**Background**

We rent out warehouse vehicles, mostly for a few weeks at a time. Hirers now ask for a driverless, laser-guided low-lift pallet truck for work between docks and stores. Each unit goes to a new building several times a year. It will be knocked by other trucks and used by people who have had little training.

**Goals**

- Carry 2,000 kg with the load centre 600 mm from the fork heel.
- Lift the pallet at least 90 mm clear of the floor, laden, within 5 s.
- Travel at 1.3 m/s or more, laden, on level floors.
- Start at a new site with nothing fitted to the building for guidance. Goods stacked up to 2.5 m high change place every day.
- Let a person on foot drive, steer and lift whenever automatic running is off.
- Work 6 h between charges, driving half the time and laden for half of that. It must charge without staff.
- Let one fitter with a hoist and hand tools change the battery.

**Constraints**

- Pallets: 1,000 × 1,200 mm to EN 13698-2, with the 1,200 mm side along the forks. The opening is 100 mm high from the floor. Bottom boards 22 mm thick may lie across the way in.
- At most 950 mm wide, 2,400 mm long and 3.6 m high.
- Turning radius at most 2.1 m.
- At most 1,000 kg with battery, for our tail lifts.
- 24 V supply, to suit our workshop.
- Safety to ISO 3691-4. The truck must detect a 200 mm high test piece lying in its main direction of travel, and stop for contact at creeping speed.
- Indoors and dry.
- 100 trucks a year, at a price to us of no more than €45,000 each.

**Design reasoning**

## What the load asks

The payload weighs 19.6 kN. With about 400 kg of fork frame and battery rising too, the lift needs 2,400 × 9.81 = 23.5 kN. Gross mass is about 2,800 kg. Rolling resistance at 2% is 550 N.

The pallet opening is the hardest limit: rollers, linkage and fork must all fit under 100 mm.

## Standing on both sides of the load

| Layout | At the brief's limits | Result |
|---|---|---|
| Counterbalanced | Load 0.85 m ahead of the axle, weight 1.2 m behind: 2,000 × 0.85 / 1.2 = 1,420 kg of ballast | Over 1,000 kg |
| Two differential drive wheels, fixed rollers in the forks | It turns about a point between the drive wheels, so the laden rollers must slide sideways | Rejected |
| One driven, steered wheel, rollers in the forks | One traction motor and gearbox; turns about the rollers | Chosen |

The wheel steers ±90°. The bumper is then the farthest point from the turning centre, at 1.90 m.

## Seeing over the goods

Reflectors would have to be fitted at every hire. A scanner on the drive end would see mostly pallets, which move daily. I put it upside down on a two-post arch, with its underside at 2,797 mm, where it reads walls and columns above 2.5 m stacks. The mast tops out at 3,190 mm. Hollow screws set the scanner's pitch, and the play in their bores its roll.

## Lifting inside a 100 mm opening

A cylinder pushes the fork frame up by 120 mm. Cranks below and links above, both 150 mm between pins, keep it level. Each crank pulls a rod that swings a rocker with two rollers down to the floor.

- **Pull, not push.** Each roller pair carries about 8 kN. As the pallet leaves the floor, the rocker's levers are 173 and 29 mm, so the rod sees 8 × 173 / 29 = 48 kN. A 70 × 15 bar pushed over the full 888 mm would buckle at about 52 kN. In tension it carries 46 MPa.
- **Weakest rod sections and pin.** The 40 × 14 neck of the front eye carries 86 MPa in S355. The adjusting screw's 27 mm relief carries 84 MPa in 42CrMo4. The 20 mm pin in the rear eye fails by the handbook formula for loose pins: in 84 mm between 24 mm cheeks, it bends at 48 × (84 + 2 × 24) / 8 = 792 N m, or 1,010 MPa, above the 750 MPa yield of quenched and tempered 42CrMo4. It needs a shorter span or a larger diameter.
- **Cylinder.** A 50 mm bore has 1,963 mm², so 23.5 kN needs 120 bar. The relief valve at 145 bar gives 28.5 kN, which leaves about 5 kN for pivot friction. At 30 mm/s the lift takes 4 s and 0.7 kW of oil power. A trapezoidal screw at 30% efficiency would need 2.35 kW, so I take a 1.2 kW pump.
- **Rollers.** They are 85 mm in diameter, and so is the height of the lowered fork. Fully raised, each carries up to 4.3 kN against a rating of 700 kg.
- **Bottom boards.** Acetal skids beside the rollers have a 9.5° ramp for entry and a 6° ramp for leaving.

One 50 × 5 tube ties all four crank plates, so both forks rise together.

## Drive and steering in one column

Motor, brake and encoder stand above the wheel and turn with it, which keeps the drive end short.

| Axis | Needed | Given |
|---|---|---|
| Traction | 550 N × 0.115 m = 63 N m | 105 N m rated, 290 peak |
| Speed | 1.3 m/s | 3,100 rpm / 25 on a 230 mm wheel = 1.49 m/s |
| Steering on the spot | 0.6 × 11 kN × 19 mm = 125 N m | 50 N m × 84/18 = 233 N m, taken as 220 |

The laden drive wheel carries at most about 11 kN by estimate, close to its 1,200 kg rating, 11.8 kN; if weighing shows more, it needs a stronger wheel. A crossed roller ring carries the column, bolted under a 15 mm deck. Its moment rating is to be confirmed with the supplier.

## Stopping for people

The 16 N m spring brake gives 16 × 25 / 0.115 = 3.5 kN, or 1.24 m/s². Drive end first at 1.5 m/s, the truck stops in about 1.2 m with 0.2 s of delay. The safety scanner's fields reach 3 m. It scans at 168 mm, 32 below the top of the test piece.

At 0.3 m/s the truck stops in 36 mm, plus 30 mm if bumper switch and brake act within 0.1 s. The bumper therefore slides 70 mm, on two rods in 185 mm sleeves.

Forks first in automatic running, only the tip sensors look ahead, so speed must come down to 0.1 m/s. At 0.3 m/s the truck would need 66 mm to stop after a touch, and the contact edges still due there give only 16 mm. A hinged tiller serves manual driving. Outside its 12° to 68° zone manual drive is cut.

## Making a hundred a year

The price rules out casting patterns and press tools for our own pieces. Most are laser-cut, bent or sawn, and many are then welded.

| Pieces | Material | Process and what it asks |
|---|---|---|
| Skirt, deck, forks, arch | S235, 3 to 15 mm | Laser, bend, saw, weld; pivots reamed after welding |
| Cranks, lugs, rods, rockers | S355 | Laser, plasma or saw; bores cut in line in jigs |
| Linkage pins | 42CrMo4 | Turned, hardened, ground |
| Steering gear and pinion | 42CrMo4 | Turned, hobbed |
| Roller axles, guide rods | C45 | Turned or sawn, zinc plated |
| Hood, lid, control box | DC01, 2 mm | Laser, bend; replaceable after knocks |
| Dash | ABS | Vacuum formed on one tool |
| Skids | Acetal, 10 mm | Laser-cut flat profile |

Below the covers, side rails and an 8 mm steel skirt take the knocks. The charging shoes' 1.5 mm box stands 10 mm outside the rail and still needs a guard.

**Bought:** drive gearbox, motors, brake, slewing ring, cylinder, power pack, rollers, castors, battery, controllers, scanners and tiller head. A gel battery costs less than lithium, and the mass limit has room for its 220 kg.

## Leads that move

The motor leads hang free and long enough for either end of the steering. Battery and sensor cables cross between the frames in a loop that flexes 60 mm up and down. In the forks, clips hold the tip sensors' cables above the pallet boards. Cables to the control box rise inside the posts.

## Building and servicing it

1. Weld deck, bulkhead and cylinder feet, mill the ring's seat, then weld them into the skirt.
2. Fit the bumper and castors, then gearbox, wheel and slewing ring from below and the traction motor from above.
3. Build the linkage, pin it into the fork frame and join the two frames with pins and shims.
4. Level the fork tips with the rod screws, from below, on stands.
5. Fit the top plate with dash and tiller, battery, arch, control box electronics and covers.

For a battery change, open the lid, pull the plug, undo two clamps and hoist.

## Check against the brief

| Target | Verdict |
|---|---|
| 2,000 kg at 600 mm | Rods pass statically, the cylinder before friction; the rod pin fails and must change; rocker pin, and fatigue of rod threads and welds, to be worked out; lift force to be tested, and linkage pins, forks and heel welds under overload |
| 90 mm clear | 105 mm without bending, under 98 mm with the lower fork that cross boards need; laden tips to be tested |
| Lift within 5 s | 4 s by calculation; to be tested |
| 1.3 m/s | Met in automatic running drive end first, 1.49 m/s; missed there forks first, 0.1 m/s, and on foot towards the operator, 0.3 m/s |
| New site, 2.5 m goods | Scanner height met, 2.80 m; mast sway to be tested |
| Driving on foot | Met: throttles, lift and lower buttons on the tiller, which steers by its swivel |
| 6 h between charges | 24 V × 210 Ah × 0.8 = 4.0 kWh; at an estimated 0.55 kW, 7 h; to be tested |
| Charging without staff | Sprung shoes on the side allow it; docking at the station to be tested |
| Battery change | Met: 220 kg, hoisted straight up after one plug and two clamps |
| Pallet entry | Met without cross boards, 15 mm clear; missed over them |
| 950 × 2,400 mm × 3.6 m | Met: 851 × 2,181 mm × 3.19 m |
| Turning 2.1 m | Met, 1.90 m with forks lowered |
| 1,000 kg | About 800 kg, estimated; to be weighed |
| 24 V | Met: twelve 2 V cells |
| ISO 3691-4, test piece, contact stop | Scan height and bumper travel suit drive end first, to be tested; contact stop missed forks first, where there is no bumper; performance levels of the safety functions to be worked out |
| 100 a year | Not shown; processes need no heavy tooling, but welding and assembly hours are to be worked out |
| €45,000 | Not costed, which must be done before release; served by welded plate, one forming tool, the gel battery and bought drives |

Weak spots and trade-offs:

- The model doesn't yet have the changes that are due before release: its fork and rollers are still 85 mm high, its rear rod pins are too weak, it lacks the contact edges and the charging box's guard, and it still allows 0.3 m/s forks first in automatic running.

- With both rollers on a 22 mm board, the fork top above them reaches 107 mm and can push up a pallet member at 100 mm. Before release, fork and rollers must be lower than 100 − 22 = 78 mm, and the fork tips, which rise 22 × 1,665 / 1,386 = 26.4 mm by their distance from the drive wheel, lower than 73.6 mm. That asks for slimmer rod joints and rockers, at a higher floor pressure and with less than 78 + 120 − 100 = 98 mm of clear lift.
- The rod sockets clear those boards by only 0.6 mm. Tyre wear can use that up, so the slimmer joints must widen this gap too.
- Tip sensors are muted for the last 350 mm of docking, at 0.1 m/s. Before release, both fork tips and the battery box's rear must get contact edges that stay live then and whenever the truck runs itself forks first: at 0.1 m/s it stops in 4 mm, plus 10 mm if edge and brake act within 0.1 s, and an edge like the bumper's gives 16 mm. The pallet sensor must stop the truck before a load touches the box's edge. Still to be worked out are how the tips' edges leave the sensors their view on the lower nose, and where the load stands: a 26 mm deep edge on the box puts its centre at least 626 mm from the heel.
- Forks first, a 1,000 mm wide load leads and reaches past those edges. Wherever the truck carries one that way by itself, the floor must be closed to people.
- The battery box's front is estimated to bend 1.9 mm under load. The lift switches have a 4 mm range, of which 3.2 mm is assured, and are set at 1 mm to allow for it. The 2.9 mm gap is to be measured laden.

Open question for the buyer: is 0.1 m/s enough forks first in automatic running, with people kept off that floor when the truck is laden, and 0.3 m/s on foot towards the operator? Faster automatic running forks first needs a view past the load.

design.py (build123d, millimetres) builds the pieces and their assembly, and ends with product, the parts list, where each made piece names the folder of its shop programs. Its other words: bodies: what moves as one, the first standing still; joins: how the copies of a body hold; joints: a tree, each at 0 in the pose drawn; stops: copies that meet at the end of a range; loops: pins that close a linkage; couples: gears, screws, belts and cables; rolls: how it runs on the floor; springs: their two ends; cables: drawn only; order: each copy with the way it comes from, and how far; show: about six seconds of the product at work; along: threaded on before the wire is fixed; carries: the load of its use; yearly: how many are made in a year; spec: the ratings, loads, sizes and flows of such a product; drives: what moves each axis; tools: tool points with their payload; unit: two parts of one bought reducer or screw. Part 1 of 5:

FILE: design.py
"""Laser-guided low-lift pallet truck, 2,000 kg, 24 V. Forks point to +y; y = 0 is the posts' front face."""
import math
from collections import namedtuple

from build123d import *


SIDES = (-1, 1)  # left, right
UP, DOWN, FRONT, REAR, LEFT, RIGHT = (0, 0, 1), (0, 0, -1), (0, -1, 0), (0, 1, 0), (-1, 0, 0), (1, 0, 0)
CLEAR = {3: 3.4, 4: 4.5, 5: 5.5, 6: 6.6, 8: 9, 10: 11, 12: 13}  # clearance holes
PITCH = {3: 0.5, 4: 0.7, 5: 0.8, 6: 1, 8: 1.25, 10: 1.5, 12: 1.75}
SINK = {6: 13.4, 10: 22.4}  # countersinks for ISO 10642
WELD_HOLE = {4: 6, 5: 7}  # for the collars of DIN 929 nuts
LEAD_IN, SHAFT_PLAY, SIDE_PLAY, PRESS, END_TAP = 0.5, 0.04, 0.5, 0.015, 18


def grid(us, vs):
    return [(u, v) for u in us for v in vs]


def both(u, middle=0):
    return (middle - u, middle + u)


def row(count, pitch):
    return [(k + 0.5 - count / 2) * pitch for k in range(count)]


def circle_of(count, diameter, first=0, centre=(0, 0)):
    turns = [math.radians(first + 360 * k / count) for k in range(count)]
    return [(centre[0] + diameter / 2 * math.cos(a), centre[1] + diameter / 2 * math.sin(a)) for a in turns]


def moved(points, by):
    return [(u + by[0], v + by[1]) for u, v in points]


def polar(origin, length, degrees):
    return (origin[0] + length * math.cos(math.radians(degrees)), origin[1] + length * math.sin(math.radians(degrees)))


# Drive frame
HALF, FRAME_T, FRAME_BEND = 360, 8, 10
INSIDE = HALF - FRAME_T
SKIRT_FRONT, SKIRT_REAR, SKIRT_R, SKIRT_Z = -203, 190, 124, 35  # the rear edge leaves fingers 25 to the rising battery box
WALL_FRONT, WALL_TOP = -60, 780  # the skirt rises to side walls under the hood
DECK_Z, DECK_T, DECK_HALF, TONGUE_HALF, TONGUE_REAR = 333, 15, 315, 60, 205  # cables pass beside the deck; its tongue carries the cylinder
DECK_TOP = DECK_Z + DECK_T
BULKHEAD_Y, BULKHEAD_TOP, BULKHEAD_HALF, SHOULDER_Z, TOP_REAR = 132, 789, 240, 758, 184
BULKHEAD_BACK = BULKHEAD_Y + FRAME_T
TOP_Z = BULKHEAD_TOP + FRAME_T
TOP_SCREWS, DRIVER_HOLE = grid((-200, -90, 90, 200), (166,)), 16
LOWER_WALL_X, LUG_T, REAMER_ROOM = 175, 15, 6
CASTOR_X, CASTOR_Y, CASTOR_H, CASTOR_TRAIL, CASTOR_D = 264, -20, 135, 32, 100
CASTOR_HOLES = grid(both(40), both(30))

# Drive unit
AXIS_Y, WHEEL_D, WHEEL_W = 15, 230, 75
AXIS = (0, AXIS_Y)
AXLE_Z, CASE_TOP, LAY_X = WHEEL_D / 2, 284, -75
HELICAL_RATIO, BEVEL_RATIO = 4, 6.25
WHEEL_HOLES, HUB_FACE, WEB_T = circle_of(5, 80, 90), -24, 12
MODULE, GEAR_TEETH, PINION_TEETH, GEAR_W, GEAR_H, PINION_W, BACKLASH = 3, 84, 18, 22, 24, 22, 0.15
GEAR_CENTRES = MODULE * (GEAR_TEETH + PINION_TEETH) / 2
PINION = (-GEAR_CENTRES, AXIS_Y)
PINION_Z, PINION_TURN, NOSE_D = CASE_TOP + 3, 180 / PINION_TEETH, 62
RING_BORE, RING_OD, RING_W, RING_TRACK, RING_SEAT, NECK_D = 115, 240, 28, 178, 160, 90
RING_Z, RING_PILOT = CASE_TOP + GEAR_H, RING_OD + 0.2
INNER_HOLES, OUTER_HOLES = circle_of(12, 139, 15), circle_of(12, 217, 15)
STOP_HOLES = [OUTER_HOLES[0], OUTER_HOLES[5]]  # sleeves under these two screws stop the steering at 95 degrees
STOP_H, DOG_L, DOG_Z = 24, 12, 367
FLANGE_D, FLANGE_Z, MOTOR_Z, FLANGE_SINK, MOTOR_PILOT = 186, RING_Z + RING_W, 380, 19, 110
SPIGOT_H, FLANGE_RELIEF, PILOT_H, STACK_SINK, FLANGE_TAP = 6, 4, 5, 14, 16
MOTOR_HOLES, MOTOR_FOOT, MOTOR_L, MOTOR_SHAFT = circle_of(4, 168, 30), 12, 190, 20
BRAKE_Z, BRAKE_L, BRAKE_HOLES = MOTOR_Z + MOTOR_L, 57.4, circle_of(3, 112, 90)
ENCODER_Z, ENCODER_HOLES, ENCODER_SHAFT, ENCODER_SET = BRAKE_Z + BRAKE_L, grid(both(36), (0,)), 12, (0, 11)
KEY_W, KEY_L, KEYWAY = 6, 20, 12.8  # DIN 6885 for a 20 shaft
KEY_ZS = (MOTOR_Z - 60, BRAKE_Z + 9)
SERVO_HOLES, SERVO_FOOT, SERVO_HALF = grid(both(30), both(30)), 12, 37
ANGLE_TURN, ANGLE_EAR, ANGLE_FOOT, ANGLE_H, ANGLE_GEAR_W = 150, 40, 6, 60, 12  # the safety controller's own angle encoder meshes with the steering gear, 35 teeth from the pinion
ANGLE_AT = polar(AXIS, GEAR_CENTRES, 180 + ANGLE_TURN)
ANGLE_SCREWS = circle_of(2, 2 * ANGLE_EAR, 90 + ANGLE_TURN, ANGLE_AT)

# Lift linkage, in (y, z)
STROKE, ARM, FORK_X, LINK_X, LINK_T = 120, 150, 252.5, 310, 25
ARM_RUN = math.sqrt(ARM ** 2 - (STROKE / 2) ** 2)
CRANK_A, LINK_B = (188, 96), (188, 610)
CRANK_B, LINK_A = (CRANK_A[0] + ARM_RUN, CRANK_A[1] - STROKE / 2), (LINK_B[0] - ARM_RUN, LINK_B[1] + STROKE / 2)
CRANK_C = polar(CRANK_B, 43, 25)
CRANK_T, TORSION, TORSION_D, TORSION_WALL = 20, (238, 60), 50, 5  # two plates at each fork; one tube ties all four against roll
WHEELBASE, ROLLER_D, ROLLER_W, TANDEM = 1386, 85, 85, 92
BOGIE = (AXIS_Y + WHEELBASE, ROLLER_D / 2)
ROCKER = (BOGIE[0] - 175, 58)
EYE_ARM, EYE_ANGLE, EYE_R, HUB_R = 38, -47, 18, 20
ROCKER_ANGLES = {0: 0, 30: 9.7, 60: 20.5, 90: 32.2, STROKE: 45.1}  # the rockers' swing at each lift
ROD_EYE = polar(ROCKER, EYE_ARM, EYE_ANGLE)
ROD_L = math.dist(CRANK_C, ROD_EYE)
ROD_SLOPE = math.degrees(math.atan2(ROD_EYE[1] - CRANK_C[1], ROD_EYE[0] - CRANK_C[0]))
ROD_W, ROD_T, EYE_D = 70, 15, 34
WELD_BEVEL, ROOT_FACE = 60, 2  # double bevel at both ends of the bar, ISO 9692-1
HEEL_EYE_D, HEEL_EYE_W, HEEL_EYE_L, HEEL_NECK, HEEL_TAPER = 50, 40, 334, 14, (240, 304)
ADJUSTER_D, ADJUSTER_PITCH, ADJUSTER_FLATS, ADJUSTER_HEX, ADJUSTER_GAP, ADJUSTER_IN = 30, 2, 36, 12, 6, 30
ADJUSTER_RELIEF, ADJUSTER_NECK, ROD_NUT_H = 4, 27, 12
ROD_SOCKET_H, ROD_SOCKET_L, ROD_TAP = 40, 58, 35  # sockets and screw lie where the rod has most room between the fork's top and a pallet's bottom boards
ROD_DRILL = ROD_TAP + 3 * ADJUSTER_PITCH
ADJUSTER_AT = HEEL_EYE_L + ADJUSTER_GAP  # along the rod, from the crank's pin
ROD_NUT_AT = ADJUSTER_AT + ADJUSTER_HEX + ADJUSTER_GAP
ROD_SOCKET_AT = ROD_NUT_AT + ROD_NUT_H
ROD_BAR_AT = ROD_SOCKET_AT + ROD_SOCKET_L
ROD_BAR_L = ROD_L - EYE_D / 2 - ROD_BAR_AT
ADJUSTER_ENDS = (-ADJUSTER_GAP - ADJUSTER_IN, ROD_SOCKET_AT + ADJUSTER_IN - ADJUSTER_AT)  # left-hand and right-hand, from the hexagon's front face
BIG_PIN, SMALL_PIN, BUSH_WALL, BUSH_L, LONG_BUSH = 25, 20, 1.5, 11.5, 21.5
CROSS, PULLER = {BIG_PIN: 6, SMALL_PIN: 5}, (8, 14)  # cross pins; thread and depth for a puller
BIG_SEAT, SMALL_SEAT = BIG_PIN + 2 * BUSH_WALL, SMALL_PIN + 2 * BUSH_WALL  # H7, ISO 3547 bushes
WELD_PLAY = 3  # at each side of a pivot between two weldments; shims locate the crank at the right fork, and links and cylinder on the drive frame; the other pivots float
SHIM_T = WELD_PLAY - SIDE_PLAY
PIVOT_PLAY = 1  # at each side of bogie, rod eye and tiller, between their welded cheeks
CRANK_IN = HEEL_EYE_W / 2 + BUSH_WALL + WELD_PLAY
CRANK_OUT = CRANK_IN + CRANK_T
LUG_IN = LINK_T / 2 + BUSH_WALL + WELD_PLAY
LUG_MID, LUG_OUT = LUG_IN + LUG_T / 2, LUG_IN + LUG_T
HEEL_IN, HEEL_T, BOSS_D, BOSS_L, BOSS_CROSS = CRANK_OUT + BUSH_WALL + WELD_PLAY, 10, 38, 26, 19
CRANK_LUG_MID, AXLE_D, ROLLER_BEARING = HEEL_IN + LUG_T / 2, 26, (20, 47, 14)  # 6204
AXLE_HALF, BOGIE_T, ROCKER_T, ROCKER_TUBE, ROCKER_WALL = 44, 10, 12, 30, 3
ROCKER_IN = AXLE_HALF + BOGIE_T + BUSH_WALL + PIVOT_PLAY
ROCKER_OUT, PAD_IN, LOCK_HOLE = ROCKER_IN + ROCKER_T, ROCKER_IN - ROCKER_T, 5.2
EYE_HALF = PAD_IN - BUSH_WALL - PIVOT_PLAY
RAM_Y, RAM_FOOT, RAM_L, RAM_EYE, RAM_NOSE = 175, 378, 240, 62, 27
RAM_HEAD, RAM_LUG_IN = RAM_FOOT + RAM_L, RAM_EYE / 2 + WELD_PLAY
RAM_LUG_MID, RAM_PORT = RAM_LUG_IN + LUG_T / 2, (41, RAM_FOOT + 50)

# Fork frame
FORK_TOP, FORK_W, FORK_T, FORK_BEND, FORK_BOTTOM, FORK_L = 85, 175, 6, 8, 25, 1220  # for EN 13698-2 pallets, 1,000 x 1,200
BOX_FRONT, HEEL_Y, BOX_TOP, FLOOR_Z, FRONT_T = 215, 460, 705, 122, 10
FORK_START, FORK_TIP, NOSE_L, NOSE_Z, NOSE_T = HEEL_Y - 20, HEEL_Y + FORK_L, 110, 43, 5
NOSE_ROOT = (FORK_W / 2 - 1, 1.7)  # outer corner of the nose band's end; its inner corner touches the fork's web, and the weld fills the V between them
FORK_UNDER, FORK_INSIDE, BOX_INSIDE = FORK_TOP - FORK_T, FORK_W / 2 - FORK_T, HALF - FORK_T
OPENING_Y, OPENING_L, OPENING_W, DOUBLER_T, DOUBLER_DROP, DOUBLER_HALF = 1420, 230, 104, 10, 27, 45
SKID_T, SKID_TOP, SKID_SCREWS = 10, 62, grid((1145, 1450, 1530), (52,))
SKID_SOLE = [(1110, FORK_BOTTOM), (1310, 4), (BOGIE[0] + TANDEM / 2, 4), (1585, 27)]  # ramps of 6 and 9.5 degrees lift rollers and rod eye over a pallet's 22 bottom boards
TIP_SENSOR_Z, PALLET_SENSOR = 61, (0, 105)
CLIP_YS, CLIP_Z, CLIP_HOLE, CLIP_FOOT, CLIP_OUT = (500, 700, 900), 60, 8, 9, 6  # clips on each outer heel plate hold the tip sensor's cable up inside the fork
CLIPS, CLIP_X = grid(CLIP_YS, (CLIP_Z,)), FORK_X + HEEL_IN + HEEL_T
BATTERY_HALF, BATTERY_H, BATTERY_D = 300, 550, 224
BATTERY_Y, BATTERY_Z = (BOX_FRONT + FRONT_T + HEEL_Y - FORK_T) / 2, FLOOR_Z + FRAME_T
BATTERY_TOP, CLAMP_X, CLAMP_T = BATTERY_Z + BATTERY_H, 330, 4
FLOOR_VENTS, LID_VENTS = grid(both(332), both(70, BATTERY_Y)), grid(range(-160, 161, 80), both(8, BOX_TOP + 18))  # 50 cm2 in and out for the battery's gas
LID_TOP, LID_T, LID_GAP, LID_HINGE_X, LID_SWING = 750, 2, 0.5, 220, 100
LID_SECTION = [(BOX_FRONT, BOX_TOP), (BOX_FRONT, LID_TOP), (HEEL_Y - 38, LID_TOP), (HEEL_Y, LID_TOP - 15), (HEEL_Y, BOX_TOP + LID_GAP)]
HINGE_R, HINGE_LEAF, HINGE_HOLES = 5, 3, grid(both(11), (17,))
LID_AXIS = (HEEL_Y + HINGE_R, BOX_TOP)
HANDLE_Y, HANDLE_HOLES = 250, grid(both(60), (0,))
PLUG_Y, PLUG_Z, PLUG_W, PLUG_T, PLUG_L, PLUG_POLES = 268, 640, 55, 26, 80, 28  # the connector lies under the lid
PLUG_X, PLUG_SCREWS = BOX_INSIDE - PLUG_T / 2, grid(both(15, PLUG_Y), (PLUG_Z - 60, PLUG_Z - 36))
WALL_SCREWS = grid((233,), (665, 690))
SHOE_XS, SHOE_W, SHOE_PROUD = both(14, 395), 20, 12  # plus and minus side by side
SIDE_BOX_Y, SIDE_BOX_L, SIDE_BOX_OUT, SIDE_BOX_Z, SIDE_BOX_TOP, SIDE_BOX_T = 397, 125, 430, 262, 458, 1.5
COLLECTOR_HOLES, COLLECTOR_DUCT, SIDE_BOX_SCREWS = grid((SIDE_BOX_Y,), (305, 415)), (SIDE_BOX_Y, 360), grid((390,), both(30, SIDE_BOX_Y))

# Hood and dash
SHEET, HOOD_Z, HOOD_TOP, HOOD_REAR, HOOD_R = 2, 250, 786, -2, 123
HOOD_SCREWS = grid((-30,), (300, 545))
DASH_SHEET, DASH_T, DASH_EDGE, DASH_DRAFT, DASH_REAR, HUMP_TOP = 3, 2.7, 8, 5, SKIRT_REAR, 822  # the sheet thins as it is formed
DASH_TOP = TOP_Z + DASH_T
DASH_SCREWS = grid(both(304), (80,)) + grid(both(125), (-30,))
PANEL_HOLE, TURRET_HOLE = 22.5, 110  # IEC 60947-5-1 holes for 22 mm controls
DISPLAY, KEY_SWITCH, LAMP, GAUGE, STOP_BUTTON = (-228, -45), (-105, -145), (165, -160), (245, -105), (262, -15)
BUTTONS = [(318, -45), (318, 20)]
STOP_SEAT_D, STOP_SEAT_T = 40, 3  # the stop button is clamped through the dash to the top plate, which is thinned for its nut
ROOF_TOP, ROOF_T, ROOF_HALF, ROOF_FRONT, ROOF_R = 335, 4, 270, -410, 50
ROOF_SCREWS = grid((-190, 0, 190), (310,))
LOW_SCANNER, LOW_SCANNER_HOLES, WARNING_LAMP = (-110, -295), [(-35, 25), (35, 25), (0, -25)], (-245, -365)
LOW_TOP, LOW_BODY, LOW_WINDOW = 300, 114, 36  # it scans at 168: over the bumper, and 32 under the top of a 200 test piece
LEVEL_D, LEVEL_PITCH, LEVEL_L, LEVEL_HEAD, LEVEL_BORE, LEVEL_GAP, LEVEL_WASHER = 12, 1, 16, 4, 8, 3, 1.6  # both scanners are levelled on hollow screws with lock nuts, 3 degrees either way
SHELF_Z, SHELF_T, SHELF_HALF, SHELF_ROOM = LOW_TOP + LEVEL_GAP, 6, 50, 60  # the low scanner's shelf is part of the frame; hood and roof plate come off past it
SKIRT_DUCT, EDGE_DUCT = (LOW_SCANNER[0], HOOD_Z - 25), (-50, HOOD_Z - 25)

# Bumper
BAND_HALF, BAND_FRONT, BAND_END, BAND_R, BAND_T, BAND_H, BUMPER_Z = 395, -475, -90, 330, 4, 100, 80
EDGE_H, EDGE_OUT, BUMPER_TRAVEL = 24, 26, 70  # the laden truck stops from 0.3 m/s within this travel, and the edge gives 16 more
GUIDE_X, GUIDE_D, GUIDE_FRONT, GUIDE_L, GUIDE_PLAY = 150, 34, -340, 185, 0.4  # long enough not to lock under a push at the band's end
BAR_Y, BAR_T, BAR_H, BAR_HALF, BAR_MITRE = GUIDE_FRONT - BUSH_WALL - BUMPER_TRAVEL, 10, 60, 245, 56
BAR_HOLE, BAR_WASHER = 11, 2  # the rods find their place in these wide holes, and are screwed tight on the truck, with the bumper pushed in
STAY_X, STAY_L, STAY_T, STAY_H, STAY_ANGLE, STAY_MITRE = 185, 281, 6, 40, 45, 57
DISC_Y, DISC_D, DISC_T = GUIDE_FRONT + GUIDE_L + BUSH_WALL, 70, 4
SPRING_OD, SPRING_WIRE, SPRING_COILS, SPRING_FREE, SPRING_L = 44, 3, 14, 255, SKIRT_FRONT - BAR_Y
SWITCH_X, SWITCH_T, SWITCH_REACH, SWITCH_SET, TAB_T = 184, 10.3, 9, 3, 3
SWITCH_HOLES = [(-11.1, -5.15), (11.1, 5.15)]  # V3 microswitch
SWITCH_Y, TAB_Z = DISC_Y - SWITCH_REACH, BUMPER_Z + SWITCH_T / 2

# Tiller
HOUSING_D, HOUSING_FLANGE, HOUSING_T, HOUSING_L, TURRET_BEARING = 74, 108, 24, 86, (25, 52, 15)
HOUSING_TOP = TOP_Z + HOUSING_T
HOUSING_Z = HOUSING_TOP - HOUSING_L
HOUSING_HOLES, HOUSING_SINK, HOUSING_SINK_D, SENSOR_HOLES = circle_of(4, 91), 16, 11, grid(both(31.5), (0,))
SHAFT_END, THREAD_START, SHAFT_TAIL, TURRET_THREAD, FINE_PITCH = -32, -16, 16, 20, 1.5
SHAFT_COLLAR, SHAFT_SPIGOT, SHAFT_BORE, SENSOR_TAP, SENSOR_SET = 32, 28, 12, 10, (0, -24)
TURRET_SWING, DOG_D, DOG_R, DOG_H, SLOT_W, SLOT_DEPTH = 45, 12, 43, 24, 13, 10  # the foot's dog in a slot of the housing keeps hands off the posts; the wheel steers twice as far
SLOT_SWING = TURRET_SWING - math.degrees((SLOT_W - DOG_D) / 2 / DOG_R)
SPACER_BORE, SPACER_L = 26, HOUSING_L - 2 * TURRET_BEARING[2]
FOOT_Z, FOOT_T, FOOT_R, FOOT_IN, FOOT_CHEEK, FOOT_FRONT_TOP = 824, 12, 60, 49, 10, 896
FOOT_TOP, FOOT_OUT = FOOT_Z + FOOT_T, FOOT_IN + FOOT_CHEEK
HINGE_Z, HINGE_PIN, HINGE_HEAD, HINGE_HEAD_T, TILLER_SWING, DOWEL = 925, 16, 24, 3, 80, 8
PIN_PRESS = 0.04
DOG_SEAT = DOG_D - PIN_PRESS  # reamed under size for a bought m6 pin
TUBE_W, TUBE_D, TUBE_Z, TUBE_TOP, TUBE_WALL, TUBE_R, TILLER_LUG_T = 70, 50, 995, 1120, 3, 5, 12
KNUCKLE_R, SHROUD_WRAP = 42, 46
CAM_R, DRIVE_ZONE, CAM_GAP = 48, (12, 68), 2  # outside these tiller angles the drive is cut and the brake closes
CAM_X, CAM_SWITCH_HOLES = (TUBE_W + TILLER_LUG_T) / 2, grid((0,), both(21))
STRUT_FOOT, STRUT_HEAD, STRUT_EYE = (-16, -20), (0, 120), 8  # from the hinge
STRUT_L, HEAD_SCREWS = math.dist(STRUT_FOOT, STRUT_HEAD), grid(both(24), (1075, 1027))

# Arch
POST_OUT, POST_W, POST_D, POST_Z, KNEE_Z, ARCH_TOP, SLANT = 410, 40, 60, 105, 2380, 2700, 35
POST_IN, POST_X, POST_Y = POST_OUT - POST_W, POST_OUT - POST_W / 2, POST_D / 2
KNEE_MITRE, TOP_MITRE = SLANT / 2, (90 - SLANT) / 2
KNEE = (POST_X, KNEE_Z - POST_W / 2 * math.tan(math.radians(KNEE_MITRE)))
BRIDGE_Z = ARCH_TOP - POST_W / 2
SLANT_L = (BRIDGE_Z - KNEE[1]) / math.cos(math.radians(SLANT))
BRIDGE_HALF = POST_X - SLANT_L * math.sin(math.radians(SLANT))
CABLE_HOLE, SMALL_CABLE_HOLE, POST_HOLES = 24, 20, (450, 1385, 1600)
RAIL, RAIL_FRONT, RAIL_REAR = 50, -10, 450
GUARD_T, GUARD_TOP = 4, FORK_TOP + STROKE + 5  # the battery box's lower edge never rises past the toe guard
PAD_ZS, PAD_HOLES = (200, 525), grid((88,), both(25))
SEAT_T, SEAT_HALF, HOLDER_HALF, HOLDER_TOP, HOLDER_T, HOLDER_HOLES = 10, 128, 95, 2905, 4, grid((62,), (2735, 2815))
MAST_W, MAST_D, MAST_Y, MAST_Z, MAST_TOP, MAST_HOLES = 100, 40, 81, 2555, 3187, (BRIDGE_Z, 3160)
MAST_PAD_T, MAST_PAD_HOLES, REAR_PADS, FRONT_PADS = 6, both(25), (2750, 2870), (2740, 2775)
MAST_SCREWS, CARRIER_SCREWS = grid(MAST_PAD_HOLES, REAR_PADS), grid(MAST_PAD_HOLES, FRONT_PADS)
MAST_FRONT, MAST_BACK = MAST_Y - MAST_PAD_T, MAST_Y + MAST_D + MAST_PAD_T
CARRIER_T, SCANNER_Z, SCANNER_TOP, SCANNER_HALF = 6, 2797, 2955, 78
SCANNER_SCREWS, SCANNER_Y = [(-55, 2930), (55, 2930), (0, 2815)], MAST_FRONT - LEVEL_GAP - CARRIER_T
BEACON_Y, BEACON_D, BEACON_PLATE_T, BEACON_HOLES = 5, 85, 5, circle_of(3, 60, 270)

# Control box and monitor
CASE_HALF, CASE_FRONT, CASE_Z, CASE_TOP_Z, CASE_R, PANEL_T = 295, -240, 1415, 1760, 50, 4
FLAP_HALF, FLAP_Z, FLAP_HINGE_X, FLAP_SWING = 222, 1437, 120, 90
FLAP_EDGE = 16  # both side edges are folded back, and carry the flap past its window
WINDOW_W, WINDOW_H, WINDOW_Z = 416, 136, 1601
LATCH_Z, LATCH_W, LATCH_H, LATCH_LIFT = 1459, 126, 26, 8
LATCH_HOLES = grid(both(71), (LATCH_Z,))
FLAP_AXIS = (CASE_FRONT - HINGE_R, CASE_TOP_Z + HINGE_R)
CASE_SCREWS = grid((-250, 0, 250), (CASE_Z + 16, CASE_TOP_Z - 16))
TRAY_START, TRAY_SLOPE, TRAY_L, TRAY_HALF, KEYBOARD_HOLES = (CASE_FRONT + SHEET, 1510), 35, 155, 240, grid(both(150), (85,))
STAND_X, STAND_T, STAND_TOP, STAND_FRONT, STAND_BACK, STAND_HEEL = 210, 3, 2010, -92, -40, 55
STAND_SCREWS = grid((STAND_X + 21,), (-70, 35))
FRONT_NUTS, REAR_NUTS = (grid(both(x), (y,)) for x, y in STAND_SCREWS)
SCREEN_FOOT, SCREEN_TILT, SCREEN_H, SCREEN_T = (-70, 1825), 30, 246, 26
SCREEN_HOLES = grid((SCREEN_T / 2,), (14, 38))
SCREEN_SCREWS = [polar(polar(SCREEN_FOOT, u, SCREEN_TILT), v, SCREEN_TILT + 90) for u, v in SCREEN_HOLES]
TRAY_KNEE, TRAY_DUCT = polar(TRAY_START, TRAY_L, TRAY_SLOPE), (200, 1700)
TRAY = Plane(Pos(0, *TRAY_START) * Rot(TRAY_SLOPE, 0, 0))
RADIO, RADIO_HOLES, LARGE_CABLE_HOLE = (135, -55), grid(both(52), (0,)), 36
DUCT, TOP_DUCT, PANEL_DUCT, REAR_STOP = (250, -50), (-150, -50), (-265, 1600), (-215, 1480)

# Electrics
Module = namedtuple("Module", "at size sockets studs", defaults=[()])  # middle on its wall; width, height and depth; keyed sockets and power studs, from the middle
EAR, EAR_T = 14, 3  # mounting ears of the bought units
HEAT_T = 6
TRACTION = Module((-165, 665), (165, 170, 60), grid(row(8, 19), (-73,)), grid(row(5, 33), (71,)))  # above the steering motor
STEERING = Module((-270, 490), (150, 120, 45), grid(row(3, 26), (-48,)), grid(row(3, 50), (46,)))
CONTACTOR = Module((120, 694), (70, 80, 55), [(0, -32)], grid(row(2, 36), row(2, 30)))
FUSE = Module((120, 569), (70, 100, 55), [], grid(row(2, 36), row(3, 30)) + [(0, 43)])
CHARGE_RELAY = Module((120, 405), (40, 70, 45), [(0, -25)], grid(row(2, 20), (21,)))
JUNCTION, SAFETY = (Module((x, -145), (240, 70, 45), grid(row(9, 26), row(2, 32))) for x in both(140))
COMPUTER, CONVERTER = Module((-90, 1635), (220, 150, 60), grid(row(8, 26), (-63,))), Module((195, 1660), (100, 110, 40), grid(row(6, 16), (-43,)))
IMU = Module((-90, 1480), (50, 40, 25), grid(row(2, 22), (0,)))
CONTROLLERS, SWITCHGEAR, ON_DECK, ON_PANEL = (TRACTION, STEERING), (CONTACTOR, FUSE, CHARGE_RELAY), (JUNCTION, SAFETY), (COMPUTER, CONVERTER, IMU)
BOARD, BOARD_W, BOARD_H, BOARD_T, STANDOFF = (130, 1505), 110, 80, 1.6, 10
BOARD_HOLE, BOARD_HOLES = 3.2, grid(both(BOARD_W / 2 - 5), both(BOARD_H / 2 - 5))
PACK, PACK_Z, PACK_HOLES = (215, 72), 550, grid(both(30, 215), (550,))
PACK_PORT, PORT_D, HOSE_Y = (PACK[0], PACK_Z + 25), 22, BULKHEAD_BACK + 20
HORN, DECK_DUCTS = (-170, -62), grid(both(250), (-80,))
LIMIT_SWITCHES = [(RAM_LUG_MID, RAM_HEAD + STROKE), (-RAM_LUG_MID, RAM_HEAD)]  # they see the cylinder's ears with the forks up and down
LIMIT_GAP, BARREL_L = 1, 46  # they are set on the empty truck, at the ends of the stroke; a load draws the ears away
LIMIT_Y = RAM_Y - RAM_NOSE - LIMIT_GAP
LOOP_Z = 480  # the leads between the frames flex half the stroke up and down
POWER_HOLE, SIGNAL_HOLE = (FUSE.at[0], LOOP_Z), (-103, LOOP_Z)
SIGNAL_EXIT, POWER_EXIT = grid(both(326), (LOOP_Z - STROKE / 2,))


def plane_x(x):
    """Side view: (y, z), facing right."""
    return Plane.YZ.offset(x)


def plane_y(y):
    """Front view: (x, z), facing the front."""
    return Plane.XZ.offset(-y)


def plane_z(z):
    return Plane.XY.offset(z)


def on(plane, points, flip=False):
    """Places at points of a plane, with z along its normal, or against it."""
    return [plane.location * Pos(*p) * Rot(180 * flip, 0, 0) for p in points]


def outward(side, x, points, middle=0):
    """Places on the side face that lies x from the middle, with z pointing away from it."""
    return on(plane_x(middle + side * x), points, side < 0)


def pairs(x, points, middles):
    return [p for middle in middles for side in SIDES for p in outward(side, x, points, middle)]


def outline(*corners):
    """A face from corners (u, v) or (u, v, radius)."""
    points, edges, ends = [Vector(c[0], c[1]) for c in corners], [], []
    for k, corner in enumerate(corners):
        p, r = points[k], corner[2] if len(corner) > 2 else 0
        a, b = (points[k - 1] - p).normalized(), (points[(k + 1) % len(points)] - p).normalized()
        half = math.acos(max(-1, min(1, a.dot(b)))) / 2
        ends.append((p + a * (r / math.tan(half)), p + b * (r / math.tan(half))))
        edges.append([Edge.make_three_point_arc(ends[k][0], p + (a + b).normalized() * (r / math.sin(half) - r), ends[k][1])] if r else [])
    for k in range(len(corners)):
        start, end = ends[k][1], ends[(k + 1) % len(corners)][0]
        if (end - start).length > 1e-6:
            edges[k].append(Edge.make_line(start, end))
    face = Face(Wire([e for run in edges for e in run]))
    return face if face.normal_at().Z > 0 else -face


def rectangle(u0, u1, v0, v1, r=0):
    return outline((u0, v0, r), (u1, v0, r), (u1, v1, r), (u0, v1, r))


def nosed(half, front, rear, r, rear_r=0):
    """A plan with round front corners."""
    return outline((-half, rear, rear_r), (-half, front, r), (half, front, r), (half, rear, rear_r))


def belt(*circles):
    """The face within a belt round circles (u, v, radius), counter-clockwise; radius 0 is a corner."""
    ways = [math.degrees(math.atan2(b[1] - a[1], b[0] - a[0]) - math.acos((a[2] - b[2]) / math.dist(a[:2], b[:2]))) for a, b in zip(circles, circles[1:] + circles[:1])]
    edges = []
    for k, c in enumerate(circles):
        after = circles[(k + 1) % len(circles)]
        if c[2]:
            edges.append(Edge.make_three_point_arc(*(polar(c, c[2], ways[k - 1] + f * ((ways[k] - ways[k - 1]) % 360)) for f in (0, 0.5, 1))))
        edges.append(Edge.make_line(polar(c, c[2], ways[k]), polar(after, after[2], ways[k])))
    return Face(Wire(edges))


def strip(t, r, *points):
    """The section of a bent sheet, inner radius r. The points lie on one face; the metal lies to their left."""
    ways = [(Vector(*b) - Vector(*a)).normalized() for a, b in zip(points, points[1:])]
    near, far = [], []
    for k, p in enumerate(points):
        a, b = ways[max(k - 1, 0)], ways[min(k, len(ways) - 1)]
        q = Vector(*p) + Vector(-a.Y - b.Y, a.X + b.X) * (t / (1 + a.dot(b)))
        radii = (0, 0) if a is b else (r + t, r) if a.cross(b).Z > 0 else (r, r + t)
        near.append((*p, radii[0]))
        far.append((q.X, q.Y, radii[1]))
    return outline(*near, *far[::-1])


def u_plan(half, front, rear):
    return (-half, rear), (-half, front), (half, front), (half, rear)


def teeth(count):
    """An involute wheel, 20 degrees, with a tooth on +x."""
    pitch = MODULE * count / 2
    base, root, tip = pitch * math.cos(math.radians(20)), pitch - 1.25 * MODULE, pitch + MODULE
    involute = lambda r: math.tan(a := math.acos(min(base / r, 1))) - a
    half = lambda r: math.degrees((math.pi * MODULE / 2 - BACKLASH) / (2 * pitch) + involute(pitch) - involute(r))
    low, edges = max(base, root), []
    for k in range(count):
        spot = lambda r, way, ahead=0: polar((0, 0), r, 360 * (k + ahead) / count + way * half(r))
        for way in SIDES:
            edges.append(Edge.make_three_point_arc(spot(low, way), spot((low + tip) / 2, way), spot(tip, way)))
            if low > root:
                edges.append(Edge.make_line(spot(root, way), spot(low, way)))
        edges.append(Edge.make_three_point_arc(spot(tip, -1), spot(tip, 0), spot(tip, 1)))
        edges.append(Edge.make_three_point_arc(spot(root, 1), spot(root, 0, 0.5), spot(root, -1, 1)))
    face = Face(Wire(edges))
    return face if face.normal_at().Z > 0 else -face


# Features; each works on the part being built.
CUT, KEEP = Mode.SUBTRACT, Mode.INTERSECT


def block(x0, x1, y0, y1, z0, z1, r=0, mode=Mode.ADD):
    extrude(plane_z(z0) * rectangle(x0, x1, y0, y1, r), z1 - z0, mode=mode)


def rounds(d, points, start, end, plane=Plane.XY, mode=Mode.ADD):
    """Cylinders from start to end along a plane's normal."""
    with Locations(*on(plane.offset((start + end) / 2), points)):
        Cylinder(d / 2, abs(end - start), mode=mode)


def holes(d, points=((0, 0),), start=-4000, end=4000, plane=Plane.XY):
    rounds(d, points, start, end, plane, CUT)


def disc(d, start, end, plane=Plane.XY, at=(0, 0)):
    rounds(d, [at], start, end, plane)


def turned(*profile, mode=Mode.ADD, place=Location()):
    """Revolves corners (radius, z) about z."""
    revolve(place * (Plane.XZ * outline(*profile)), Axis.Z.located(place), mode=mode)


def sleeve(bore, d, start, end, c=LEAD_IN):
    """A round bar or tube with broken outer edges."""
    turned((bore / 2, start), (d / 2 - c, start), (d / 2, start + c), (d / 2, end - c), (d / 2 - c, end), (bore / 2, end))


def seats(d, points, top, mouth=None):
    """Through holes with a lead-in, or a countersink of diameter mouth, on the face at top."""
    with Locations(*on(plane_z(top), points)):
        CounterSinkHole(d / 2, (mouth or d + 2 * LEAD_IN) / 2, 200, 90)


def drill_depth(d, depth):
    return depth + 3 * PITCH[d]


def tapped(d, depth, places):
    """Blind threads; z of each place points out of the metal."""
    core, floor = (d - PITCH[d]) / 2, drill_depth(d, depth)
    for place in places:
        turned((0, 1), (d / 2, 1), (d / 2, -depth), (core, -depth), (core, -floor), (0, -floor - 0.6 * core), mode=CUT, place=place)


def cross_hole(d, at, z, end=70):
    """The hole of a cross pin, in the plane of a plate, through the middle of a pivot."""
    holes(d, start=-70, end=end, plane=Plane((*at, z), z_dir=(0, 1, 0)))


def box_tube(w, h, start, end, start_mitre=0, end_mitre=0, wall=TUBE_WALL, r=TUBE_R):
    """Hollow section along z, w along x; a mitre tilts an end about y."""
    block(-w / 2, w / 2, -h / 2, h / 2, start - w, end + w, r)
    block(wall - w / 2, w / 2 - wall, wall - h / 2, h / 2 - wall, start - w, end + w, r - wall, CUT)
    low, high = (w * math.tan(math.radians(m)) for m in (start_mitre, end_mitre))
    extrude(plane_y(h) * outline((-w, start - low), (w, start + low), (w, end + high), (-w, end - high)), 2 * h, mode=KEEP)


def ear_holes(*units):
    """The screws of bought units: one in each ear, or two if it is wide. Units on the deck have their ears at the ends."""
    points = []
    for unit in units:
        (u, v), (w, h, _) = unit.at, unit.size
        points += grid(both(w / 2 + EAR / 2, u), (v,)) if unit in ON_DECK else grid(both(w / 2 - 15, u) if w > 120 else (u,), both(h / 2 + EAR / 2, v))
    return points


def hinge_holes(xs, edge, way):
    return [(x + u, edge + way * v) for x in xs for u, v in HINGE_HOLES]


# ---------------------------------------------------------------- drive frame
def make_skirt():
    with BuildPart() as skirt:
        extrude(plane_z(SKIRT_Z) * strip(FRAME_T, SKIRT_R - FRAME_T, *u_plan(HALF, SKIRT_FRONT, SKIRT_REAR)), WALL_TOP - SKIRT_Z)
        extrude(plane_x(-HALF) * outline((SKIRT_FRONT, DECK_TOP + 6), (WALL_FRONT, DECK_TOP + 6, 10), (WALL_FRONT, WALL_TOP), (SKIRT_FRONT, WALL_TOP)), 2 * HALF, mode=CUT)
        holes(GUIDE_D + 0.4, grid(both(GUIDE_X), (BUMPER_Z,)), plane=Plane.XZ)
        holes(6, ROOF_SCREWS, plane=Plane.XZ)
        holes(CABLE_HOLE, [SKIRT_DUCT], plane=Plane.XZ)
        holes(6, HOOD_SCREWS, plane=Plane.YZ)
        holes(8, [(y, z + dz) for z in PAD_ZS for y, dz in PAD_HOLES], plane=Plane.YZ)
        holes(CABLE_HOLE, [(POST_Y, POST_HOLES[0])], plane=Plane.YZ)
        holes(CABLE_HOLE, [EDGE_DUCT], 0, plane=Plane.YZ)
        holes(SMALL_PIN + REAMER_ROOM, [LINK_A], plane=Plane.YZ)  # line reamer and pins come in along the three pivots
        r = (BIG_PIN + REAMER_ROOM) / 2
        for y, z in (CRANK_A, (RAM_Y, RAM_FOOT)):
            extrude(plane_x(-HALF) * rectangle(y - r, SKIRT_REAR + 2 * r, *both(r, z), r), 2 * HALF, mode=CUT)
    return skirt.part


def make_deck():
    with BuildPart() as deck:
        extrude(nosed(INSIDE, SKIRT_FRONT + FRAME_T, SKIRT_REAR, SKIRT_R - FRAME_T + 1), DECK_T)
        block(*both(DECK_HALF), SKIRT_FRONT, SKIRT_REAR, 0, DECK_T, mode=KEEP)
        block(*both(TONGUE_HALF), BULKHEAD_Y, TONGUE_REAR, 0, DECK_T, 5)
        holes(FLANGE_D + 6, [AXIS])
        r, depth = RING_PILOT / 2, FLANGE_Z - DECK_Z
        turned((0, 0), (r + LEAD_IN, 0), (r, LEAD_IN), (r, depth), (0, depth), mode=CUT, place=Pos(*AXIS))  # seat and pilot of the slewing ring
        holes(CLEAR[8], moved(OUTER_HOLES, AXIS))
        holes(CLEAR[8], [(-RAM_LUG_MID, RAM_Y)])  # a drift drives the cylinder's cross pin out from here
        holes(NOSE_D, [PINION, ANGLE_AT])
        holes(6, moved(SERVO_HOLES, PINION) + ANGLE_SCREWS + ear_holes(*ON_DECK) + [HORN])
        holes(40, DECK_DUCTS)
    return deck.part


def make_bulkhead():
    with BuildPart() as wall:
        extrude(plane_x(-BULKHEAD_HALF) * strip(FRAME_T, FRAME_BEND, (TOP_REAR, BULKHEAD_TOP), (BULKHEAD_Y, BULKHEAD_TOP), (BULKHEAD_Y, DECK_TOP)), 2 * BULKHEAD_HALF)
        block(-INSIDE, INSIDE, BULKHEAD_Y, BULKHEAD_BACK, DECK_TOP, SHOULDER_Z)
        for x in both(LINK_X):
            extrude(plane_y(BULKHEAD_BACK) * rectangle(*both(LUG_IN, x), *both(68, LINK_A[1]), 5), FRAME_T, mode=CUT)
        through = dict(start=-BULKHEAD_BACK, end=-BULKHEAD_Y, plane=Plane.XZ)
        holes(6, ear_holes(*CONTROLLERS, *SWITCHGEAR), **through)
        holes(CLEAR[10], PACK_HOLES, **through)
        holes(12, LIMIT_SWITCHES, **through)
        holes(CABLE_HOLE, [SIGNAL_HOLE, PACK_PORT], **through)
        holes(LARGE_CABLE_HOLE, [POWER_HOLE], **through)
        holes(8, TOP_SCREWS, BULKHEAD_TOP - FRAME_T)
        block(*both(5, -RAM_LUG_MID), RAM_Y - 5, TOP_REAR + 5, BULKHEAD_TOP - FRAME_T, BULKHEAD_TOP, 3, CUT)  # a drift reaches the cylinder's cross pins here
    return wall.part


def make_lower_wall():
    with BuildPart() as wall:
        extrude(outline((LOWER_WALL_X, SKIRT_Z, 10), (INSIDE, SKIRT_Z), (INSIDE, DECK_TOP), (DECK_HALF + 1, DECK_TOP), (DECK_HALF + 1, DECK_Z), (LOWER_WALL_X, DECK_Z)), FRAME_T)
    return wall.part


def make_castor_plate():
    with BuildPart() as plate:
        extrude(outline((-62, -55, 10), (INSIDE - CASTOR_X, -55), (INSIDE - CASTOR_X, BULKHEAD_Y - CASTOR_Y), (-62, BULKHEAD_Y - CASTOR_Y)), DECK_T)
        holes(8, CASTOR_HOLES)
    return plate.part


def lug(shape, pin):
    """A plate with a reamed pivot at its origin, and the hole of the cross pin."""
    with BuildPart() as plate:
        extrude(shape, LUG_T)
        seats(pin, [(0, 0)], LUG_T)
        cross_hole(CROSS[pin], (0, 0), LUG_T / 2)
    return plate.part


def make_crank_lug():
    root = BULKHEAD_BACK - CRANK_A[0]
    return lug(outline((root, -25), (25, -25, 18), (25, 25, 18), (-15, 25, 20), (root, 100)), BIG_PIN)


def make_link_lug():
    root = BULKHEAD_Y - LINK_A[0]
    return lug(outline((root, 22), (-22, 22, 16), (-22, -22, 16), (15, -22, 20), (root, -55)), SMALL_PIN)


def make_link_ear():
    root = BOX_FRONT - LINK_B[0]
    return lug(outline((root, 22), (-22, 22, 16), (-22, -22, 16), (root, -22)), SMALL_PIN)


def make_cylinder_foot():
    root, sole = BULKHEAD_BACK - RAM_Y, DECK_TOP - RAM_FOOT
    return lug(outline((root, sole), (26, sole), (26, 27, 15), (root, 27)), BIG_PIN)


def make_cylinder_ear():
    root = BOX_FRONT - RAM_Y
    return lug(outline((root, 34), (-RAM_NOSE, 34, 15), (-RAM_NOSE, -28, 15), (10, -28, 10), (root - 8, -170), (root, -170)), BIG_PIN)


def make_top_plate():
    with BuildPart() as plate:
        wing = [(318, 60, 10), (318, 140, 10), (BULKHEAD_HALF, TOP_REAR - 4, 10)]
        extrude(outline((-145, 60, 15), (-145, -50, 15), (296, -50, 15), (296, 60, 10), *wing, *[(-x, y, r) for x, y, r in wing[::-1]]), FRAME_T)
        with Locations(*on(Plane.XY, [STOP_BUTTON], True)):
            CounterBoreHole(PANEL_HOLE / 2, STOP_SEAT_D / 2, FRAME_T - STOP_SEAT_T)
        holes(HOUSING_D + 0.4, [AXIS])
        holes(6, moved(HOUSING_HOLES, AXIS) + DASH_SCREWS)
        holes(CLEAR[8], TOP_SCREWS)
    return plate.part


def make_heat_plate():
    with BuildPart() as plate:
        for (x, z), (w, h, _), *_ in CONTROLLERS:
            block(*both(w / 2 + 2, x), *both(h / 2 + EAR + 6, z), 0, HEAT_T, 6)
        holes(CLEAR[6], ear_holes(*CONTROLLERS))
    return plate.part


# ---------------------------------------------------------------- steering
def make_steering_gear():
    with BuildPart() as gear:
        extrude(teeth(GEAR_TEETH), GEAR_W)
        disc(RING_SEAT, GEAR_W, GEAR_H)
        sleeve(0, RING_BORE - SHAFT_PLAY, GEAR_H - 1, GEAR_H + SPIGOT_H)
        seats(NECK_D, [(0, 0)], GEAR_H + SPIGOT_H)
        holes(CLEAR[8], INNER_HOLES)
    return gear.part


def make_pinion():
    with BuildPart() as pinion:
        extrude(teeth(PINION_TEETH), PINION_W)
        seats(MOTOR_SHAFT, [(0, 0)], PINION_W)
        block(0, KEYWAY, *both(KEY_W / 2), 0, PINION_W, mode=CUT)
    return pinion.part


def make_motor_flange():
    top, r, spigot, pilot = MOTOR_Z - FLANGE_Z, FLANGE_D / 2, (RING_BORE - SHAFT_PLAY) / 2, MOTOR_PILOT / 2
    with BuildPart() as flange:
        turned((NECK_D / 2, -SPIGOT_H), (spigot - LEAD_IN, -SPIGOT_H), (spigot, LEAD_IN - SPIGOT_H), (spigot, 0), (RING_SEAT / 2, 0), (RING_SEAT / 2, FLANGE_RELIEF),
               (r - 1, FLANGE_RELIEF), (r, FLANGE_RELIEF + 1), (r, top - 1), (r - 1, top), (pilot + LEAD_IN, top), (pilot, top - LEAD_IN), (pilot, top - PILOT_H), (NECK_D / 2, top - PILOT_H))
        with Locations(*on(plane_z(top), INNER_HOLES)):
            CounterBoreHole(CLEAR[8] / 2, STACK_SINK / 2, FLANGE_SINK)
        tapped(8, FLANGE_TAP, on(plane_z(top), MOTOR_HOLES) + on(plane_y(-r), [(0, DOG_Z - FLANGE_Z)]))
    return flange.part


# ---------------------------------------------------------------- fork frame
def make_battery_box():
    with BuildPart() as box:
        extrude(plane_z(FORK_TOP) * strip(FORK_T, FORK_BEND, (HALF, BOX_FRONT), (HALF, HEEL_Y), (-HALF, HEEL_Y), (-HALF, BOX_FRONT)), BOX_TOP - FORK_TOP)
        holes(4, hinge_holes(both(LID_HINGE_X), BOX_TOP, -1), plane=Plane.XZ)
        holes(12, [PALLET_SENSOR], plane=Plane.XZ)
        holes(CLEAR[6], PLUG_SCREWS, 0, plane=Plane.YZ)
        holes(8, WALL_SCREWS, 0, plane=Plane.YZ)
        holes(6, COLLECTOR_HOLES, 0, plane=Plane.YZ)
        holes(CABLE_HOLE, [COLLECTOR_DUCT], 0, plane=Plane.YZ)
    return box.part


def make_box_front():
    with BuildPart() as wall:
        extrude(rectangle(-BOX_INSIDE, BOX_INSIDE, FLOOR_Z, BOX_TOP), FRONT_T)
        holes(CABLE_HOLE, [SIGNAL_EXIT])
        holes(LARGE_CABLE_HOLE, [POWER_EXIT])
    return wall.part


def make_box_floor():
    with BuildPart() as floor:
        front, rear = BOX_FRONT + FRONT_T, HEEL_Y - FORK_T
        extrude(outline((-BOX_INSIDE, front), (BOX_INSIDE, front), (BOX_INSIDE, rear, FORK_BEND + 1), (-BOX_INSIDE, rear, FORK_BEND + 1)), FRAME_T)
        for x, y in FLOOR_VENTS:
            block(*both(14, x), *both(25, y), 0, FRAME_T, 10, CUT)
    return floor.part


def make_fork():
    with BuildPart() as fork:
        half, end = FORK_W / 2, FORK_TIP - NOSE_L
        extrude(plane_y(end) * strip(FORK_T, FORK_BEND, (half, FORK_BOTTOM), (half, FORK_TOP), (-half, FORK_TOP), (-half, FORK_BOTTOM)), end - FORK_START)
        extrude(plane_x(-half) * outline((end - 90, FORK_BOTTOM), (end, FORK_BOTTOM), (end, NOSE_Z)), FORK_W, mode=CUT)
        block(*both(OPENING_W / 2), *both(OPENING_L / 2, OPENING_Y), 0, FORK_TOP, 12, CUT)
        holes(SMALL_PIN, [ROCKER], plane=Plane.YZ)
        with Locations(*pairs(half, SKID_SCREWS, [0])):
            CounterSinkHole(CLEAR[6] / 2, SINK[6] / 2, FORK_T + 1, 90)
    return fork.part


def make_skid():
    """Entry and exit ramp beside the rollers; it bears under the doubler."""
    (start, _), *_, (end, _) = SKID_SOLE
    front, rear = both(DOUBLER_HALF + 8, ROCKER[0])  # room for the welds at the doubler's ends
    left, right = both(7, ROCKER[0])  # room for the rocker screw's head
    seat = ROCKER[1] - DOUBLER_DROP
    with BuildPart() as skid:
        extrude(outline(SKID_SOLE[0], *[(*p, 100) for p in SKID_SOLE[1:-1]], (*SKID_SOLE[-1], 5), (end, NOSE_Z - 1, 5), (end - 15, NOSE_Z - 1), (end - 35, SKID_TOP, 5),
                        (rear, SKID_TOP, 5), (rear, seat, 5), (right, seat), (right, seat - 6, 2), (left, seat - 6, 2), (left, seat), (front, seat, 5), (front, SKID_TOP, 5), (start, SKID_TOP, 5)), SKID_T)
        holes(CLEAR[6], SKID_SCREWS)
    return skid.part

def make_nose_plate():
    with BuildPart() as plate:
        extrude(outline((-FORK_W / 2, 0), (FORK_W / 2, 0), (56, NOSE_L, 34), (-56, NOSE_L, 34)), FORK_T)
    return plate.part


def make_nose_band():
    """Its ends meet the fork's webs and are welded to them, so that the webs run on round the tip."""
    x, y = NOSE_ROOT
    with BuildPart() as band:
        extrude(strip(NOSE_T, 12, (x, y), (49, NOSE_L - 3), (-49, NOSE_L - 3), (-x, y)), FORK_UNDER - NOSE_Z)
        holes(12, [(0, TIP_SENSOR_Z - NOSE_Z)], plane=Plane.XZ)
    return band.part


def make_heel_plate():
    """Its nose reaches over the torsion tube to the box's front; under the pallet it stays above the fork's edge.
    Its shoulder butts against the end of the fork's top, and is welded through to it."""
    over = TORSION[1] + TORSION_D / 2 + 5
    with BuildPart() as plate:
        extrude(outline((BOX_FRONT, FLOOR_Z), (BOX_FRONT, over + 14), (BOX_FRONT + 14, over, 10), (268, over, 22), (288, 10, 20), (375, 10, 40), (FORK_START - 15, FORK_BOTTOM, 40), (650, FORK_BOTTOM),
                        (1000, 40, 10), (1050, FORK_UNDER), (FORK_START, FORK_UNDER), (FORK_START, FLOOR_Z)), HEEL_T)
        holes(BOSS_D + 0.4, [CRANK_B])
        holes(CLIP_HOLE, CLIPS)
    return plate.part


def make_heel_boss():
    with BuildPart() as boss:
        sleeve(0, BOSS_D, 0, BOSS_L, 1)
        seats(BIG_PIN, [(0, 0)], BOSS_L)
        cross_hole(CROSS[BIG_PIN], (0, 0), BOSS_CROSS)
    return boss.part


def make_doubler():
    with BuildPart() as plate:
        extrude(rectangle(*both(DOUBLER_HALF), -DOUBLER_DROP, FORK_UNDER - FORK_BEND - ROCKER[1], 5), DOUBLER_T)
        seats(SMALL_PIN, [(0, 0)], DOUBLER_T)
        cross_hole(5, (0, 0), DOUBLER_T / 2, 0)  # M5: a screw from below locks the rocker's pin
    return plate.part


def make_ledge():
    with BuildPart() as ledge:
        extrude(outline((BOX_INSIDE - CLAMP_X, -40), (BOX_INSIDE - CLAMP_X, 40), (-26, 40, 5), (-26, -40, 5)), FRONT_T)
        holes(8)
    return ledge.part


def make_battery_clamp():
    with BuildPart() as clamp:
        hook = BATTERY_HALF - 12 - CLAMP_X
        extrude(plane_y(25) * strip(CLAMP_T, 4, (15, CLAMP_T), (hook, CLAMP_T), (hook, -18)), 50)
        holes(CLEAR[8])
    return clamp.part


def make_lid():
    with BuildPart() as lid:
        extrude(plane_x(LID_T - HALF) * strip(LID_T, 2, *LID_SECTION[::-1]), 2 * (HALF - LID_T))
        holes(WELD_HOLE[4], hinge_holes(both(LID_HINGE_X), BOX_TOP, 1), -HEEL_Y, 10 - HEEL_Y, Plane.XZ)
        holes(CLEAR[5], moved(HANDLE_HOLES, (0, HANDLE_Y)))
        for x, z in LID_VENTS:
            extrude(plane_y(BOX_FRONT + LID_T) * rectangle(*both(32, x), *both(4, z), 3), LID_T, mode=CUT)
    return lid.part


def make_lid_end():
    with BuildPart() as end:
        extrude(outline(LID_SECTION[0], *[(*p, 2 + LID_T) for p in LID_SECTION[1:-1]], (HEEL_Y, BOX_TOP)), LID_T)
    return end.part


def make_side_box():
    with BuildPart() as box:
        front, rear = both(SIDE_BOX_L / 2, SIDE_BOX_Y)
        extrude(plane_z(SIDE_BOX_Z) * strip(SIDE_BOX_T, SIDE_BOX_T, (HALF, front), (SIDE_BOX_OUT, front), (SIDE_BOX_OUT, rear), (HALF, rear)), SIDE_BOX_TOP - 4 - SIDE_BOX_Z)
        extrude(plane_y(rear - 4) * strip(SIDE_BOX_T, SIDE_BOX_T, (SIDE_BOX_OUT, SIDE_BOX_Z), (SIDE_BOX_OUT, SIDE_BOX_TOP), (HALF, SIDE_BOX_TOP)), SIDE_BOX_L - 8)
        holes(CLEAR[4], SIDE_BOX_SCREWS)
    return box.part


# ---------------------------------------------------------------- linkage
def make_crank():
    with BuildPart() as crank:
        a, c, tube = moved([CRANK_A, CRANK_C, TORSION], (-CRANK_B[0], -CRANK_B[1]))
        extrude(belt((*a, 25), (*tube, TORSION_D / 2 + 11), (0, 0, 24), (*c, 26)), CRANK_T)
        seats(BIG_SEAT, [a, (0, 0), c], CRANK_T)
        holes(TORSION_D + 0.4, [tube])
    return crank.part


def make_torsion_tube():
    with BuildPart() as tube:
        disc(TORSION_D, *both(FORK_X + CRANK_OUT))
        holes(TORSION_D - 2 * TORSION_WALL)
    return tube.part


def make_upper_link():
    with BuildPart() as link:
        extrude(belt((0, 0, 21), (ARM, 0, 21)), LINK_T)
        seats(SMALL_SEAT, [(0, 0), (ARM, 0)], LINK_T)
    return link.part


def rod_thread(mouth):
    """The blind thread of the rod's screw; z of the mouth points out of the metal."""
    r, core = ADJUSTER_D / 2, (ADJUSTER_D - ADJUSTER_PITCH) / 2
    turned((0, 1), (r, 1), (r, -ROD_TAP), (core, -ROD_TAP), (core, -ROD_DRILL), (0, -ROD_DRILL - 0.6 * core), mode=CUT, place=mouth)


def make_heel_eye():
    """The rod's front end, cut in one from plate; its socket has the left-hand thread."""
    with BuildPart() as eye:
        with BuildSketch() as plan:
            half = [(0, HEEL_NECK / 2, 0), (HEEL_TAPER[0], HEEL_NECK / 2, 60), (HEEL_TAPER[1], ROD_SOCKET_H / 2, 20), (HEEL_EYE_L, ROD_SOCKET_H / 2, 0)]
            add(outline(*half, *[(x, -y, r) for x, y, r in half[::-1]]))
            Circle(HEEL_EYE_D / 2)
            fillet(plan.vertices().filter_by_position(Axis.X, 0, HEEL_EYE_D / 2), 25)
        extrude(amount=HEEL_EYE_W)
        seats(BIG_PIN, [(0, 0)], HEEL_EYE_W)
        cross_hole(CROSS[BIG_PIN], (0, 0), HEEL_EYE_W / 2)
        rod_thread(on(plane_x(HEEL_EYE_L), [(0, HEEL_EYE_W / 2)])[0])
    return eye.part


def make_rod_screw():
    r, neck, c = ADJUSTER_D / 2, ADJUSTER_NECK / 2, ADJUSTER_PITCH * 0.75
    with BuildPart() as adjuster:
        with BuildSketch():
            RegularPolygon(ADJUSTER_FLATS / 2, 6, major_radius=False)
        extrude(amount=ADJUSTER_HEX)
        for way, root, end in zip(SIDES, (0, ADJUSTER_HEX), ADJUSTER_ENDS):
            turned((0, root), (neck, root), (neck, root + way * ADJUSTER_RELIEF), (r, root + way * ADJUSTER_RELIEF), (r, end - way * c), (r - c, end), (0, end))
    return adjuster.part


def make_rod_nut():
    """Narrower than a standard nut, to pass between fork and pallet."""
    return nut(ADJUSTER_D, ADJUSTER_FLATS, ROD_NUT_H)


def make_rod_socket():
    with BuildPart() as socket:
        block(*both(ROD_W / 2), *both(ROD_SOCKET_H / 2), 0, ROD_SOCKET_L)
        rod_thread(on(Plane.XY, [(0, 0)], True)[0])
    return socket.part


def make_rod_bar():
    """Both ends are bevelled from both faces; the root is ground out from the second side, and welded all through."""
    low, high = both(ROOT_FACE / 2, ROD_T / 2)
    run = low * math.tan(math.radians(WELD_BEVEL))
    with BuildPart() as bar:
        extrude(plane_y(ROD_W / 2) * outline((0, low), (run, 0), (ROD_BAR_L - run, 0), (ROD_BAR_L, low), (ROD_BAR_L, high), (ROD_BAR_L - run, ROD_T), (run, ROD_T), (0, high)), ROD_W)
    return bar.part


def make_rod_eye():
    """A length of round bar on the rod's end; a cross pin holds the pivot pin in it."""
    with BuildPart() as eye:
        disc(EYE_D, -EYE_HALF, EYE_HALF)
        seats(SMALL_PIN, [(0, 0)], EYE_HALF)
        cross_hole(CROSS[SMALL_PIN], (0, 0), 0)
    return eye.part


def make_rocker_arm():
    with BuildPart() as arm:
        q, lobe = moved([BOGIE, ROD_EYE], (-ROCKER[0], -ROCKER[1]))
        extrude(belt((0, 0, HUB_R), (*lobe, EYE_R), (*q, 18)), ROCKER_T)
        seats(SMALL_SEAT, [(0, 0), lobe], ROCKER_T)
        seats(SMALL_PIN, [q], ROCKER_T)
        cross_hole(CROSS[SMALL_PIN], q, ROCKER_T / 2)
    return arm.part


def make_rocker_pad():
    """Doubles the arm round its two bushes."""
    with BuildPart() as pad:
        extrude(belt((0, 0, HUB_R), (EYE_ARM, 0, EYE_R)), ROCKER_T)
        seats(SMALL_SEAT, [(0, 0), (EYE_ARM, 0)], ROCKER_T)
    return pad.part


def make_rocker_tube():
    with BuildPart() as tube:
        disc(ROCKER_TUBE, -PAD_IN, PAD_IN)
        holes(ROCKER_TUBE - 2 * ROCKER_WALL)
    return tube.part
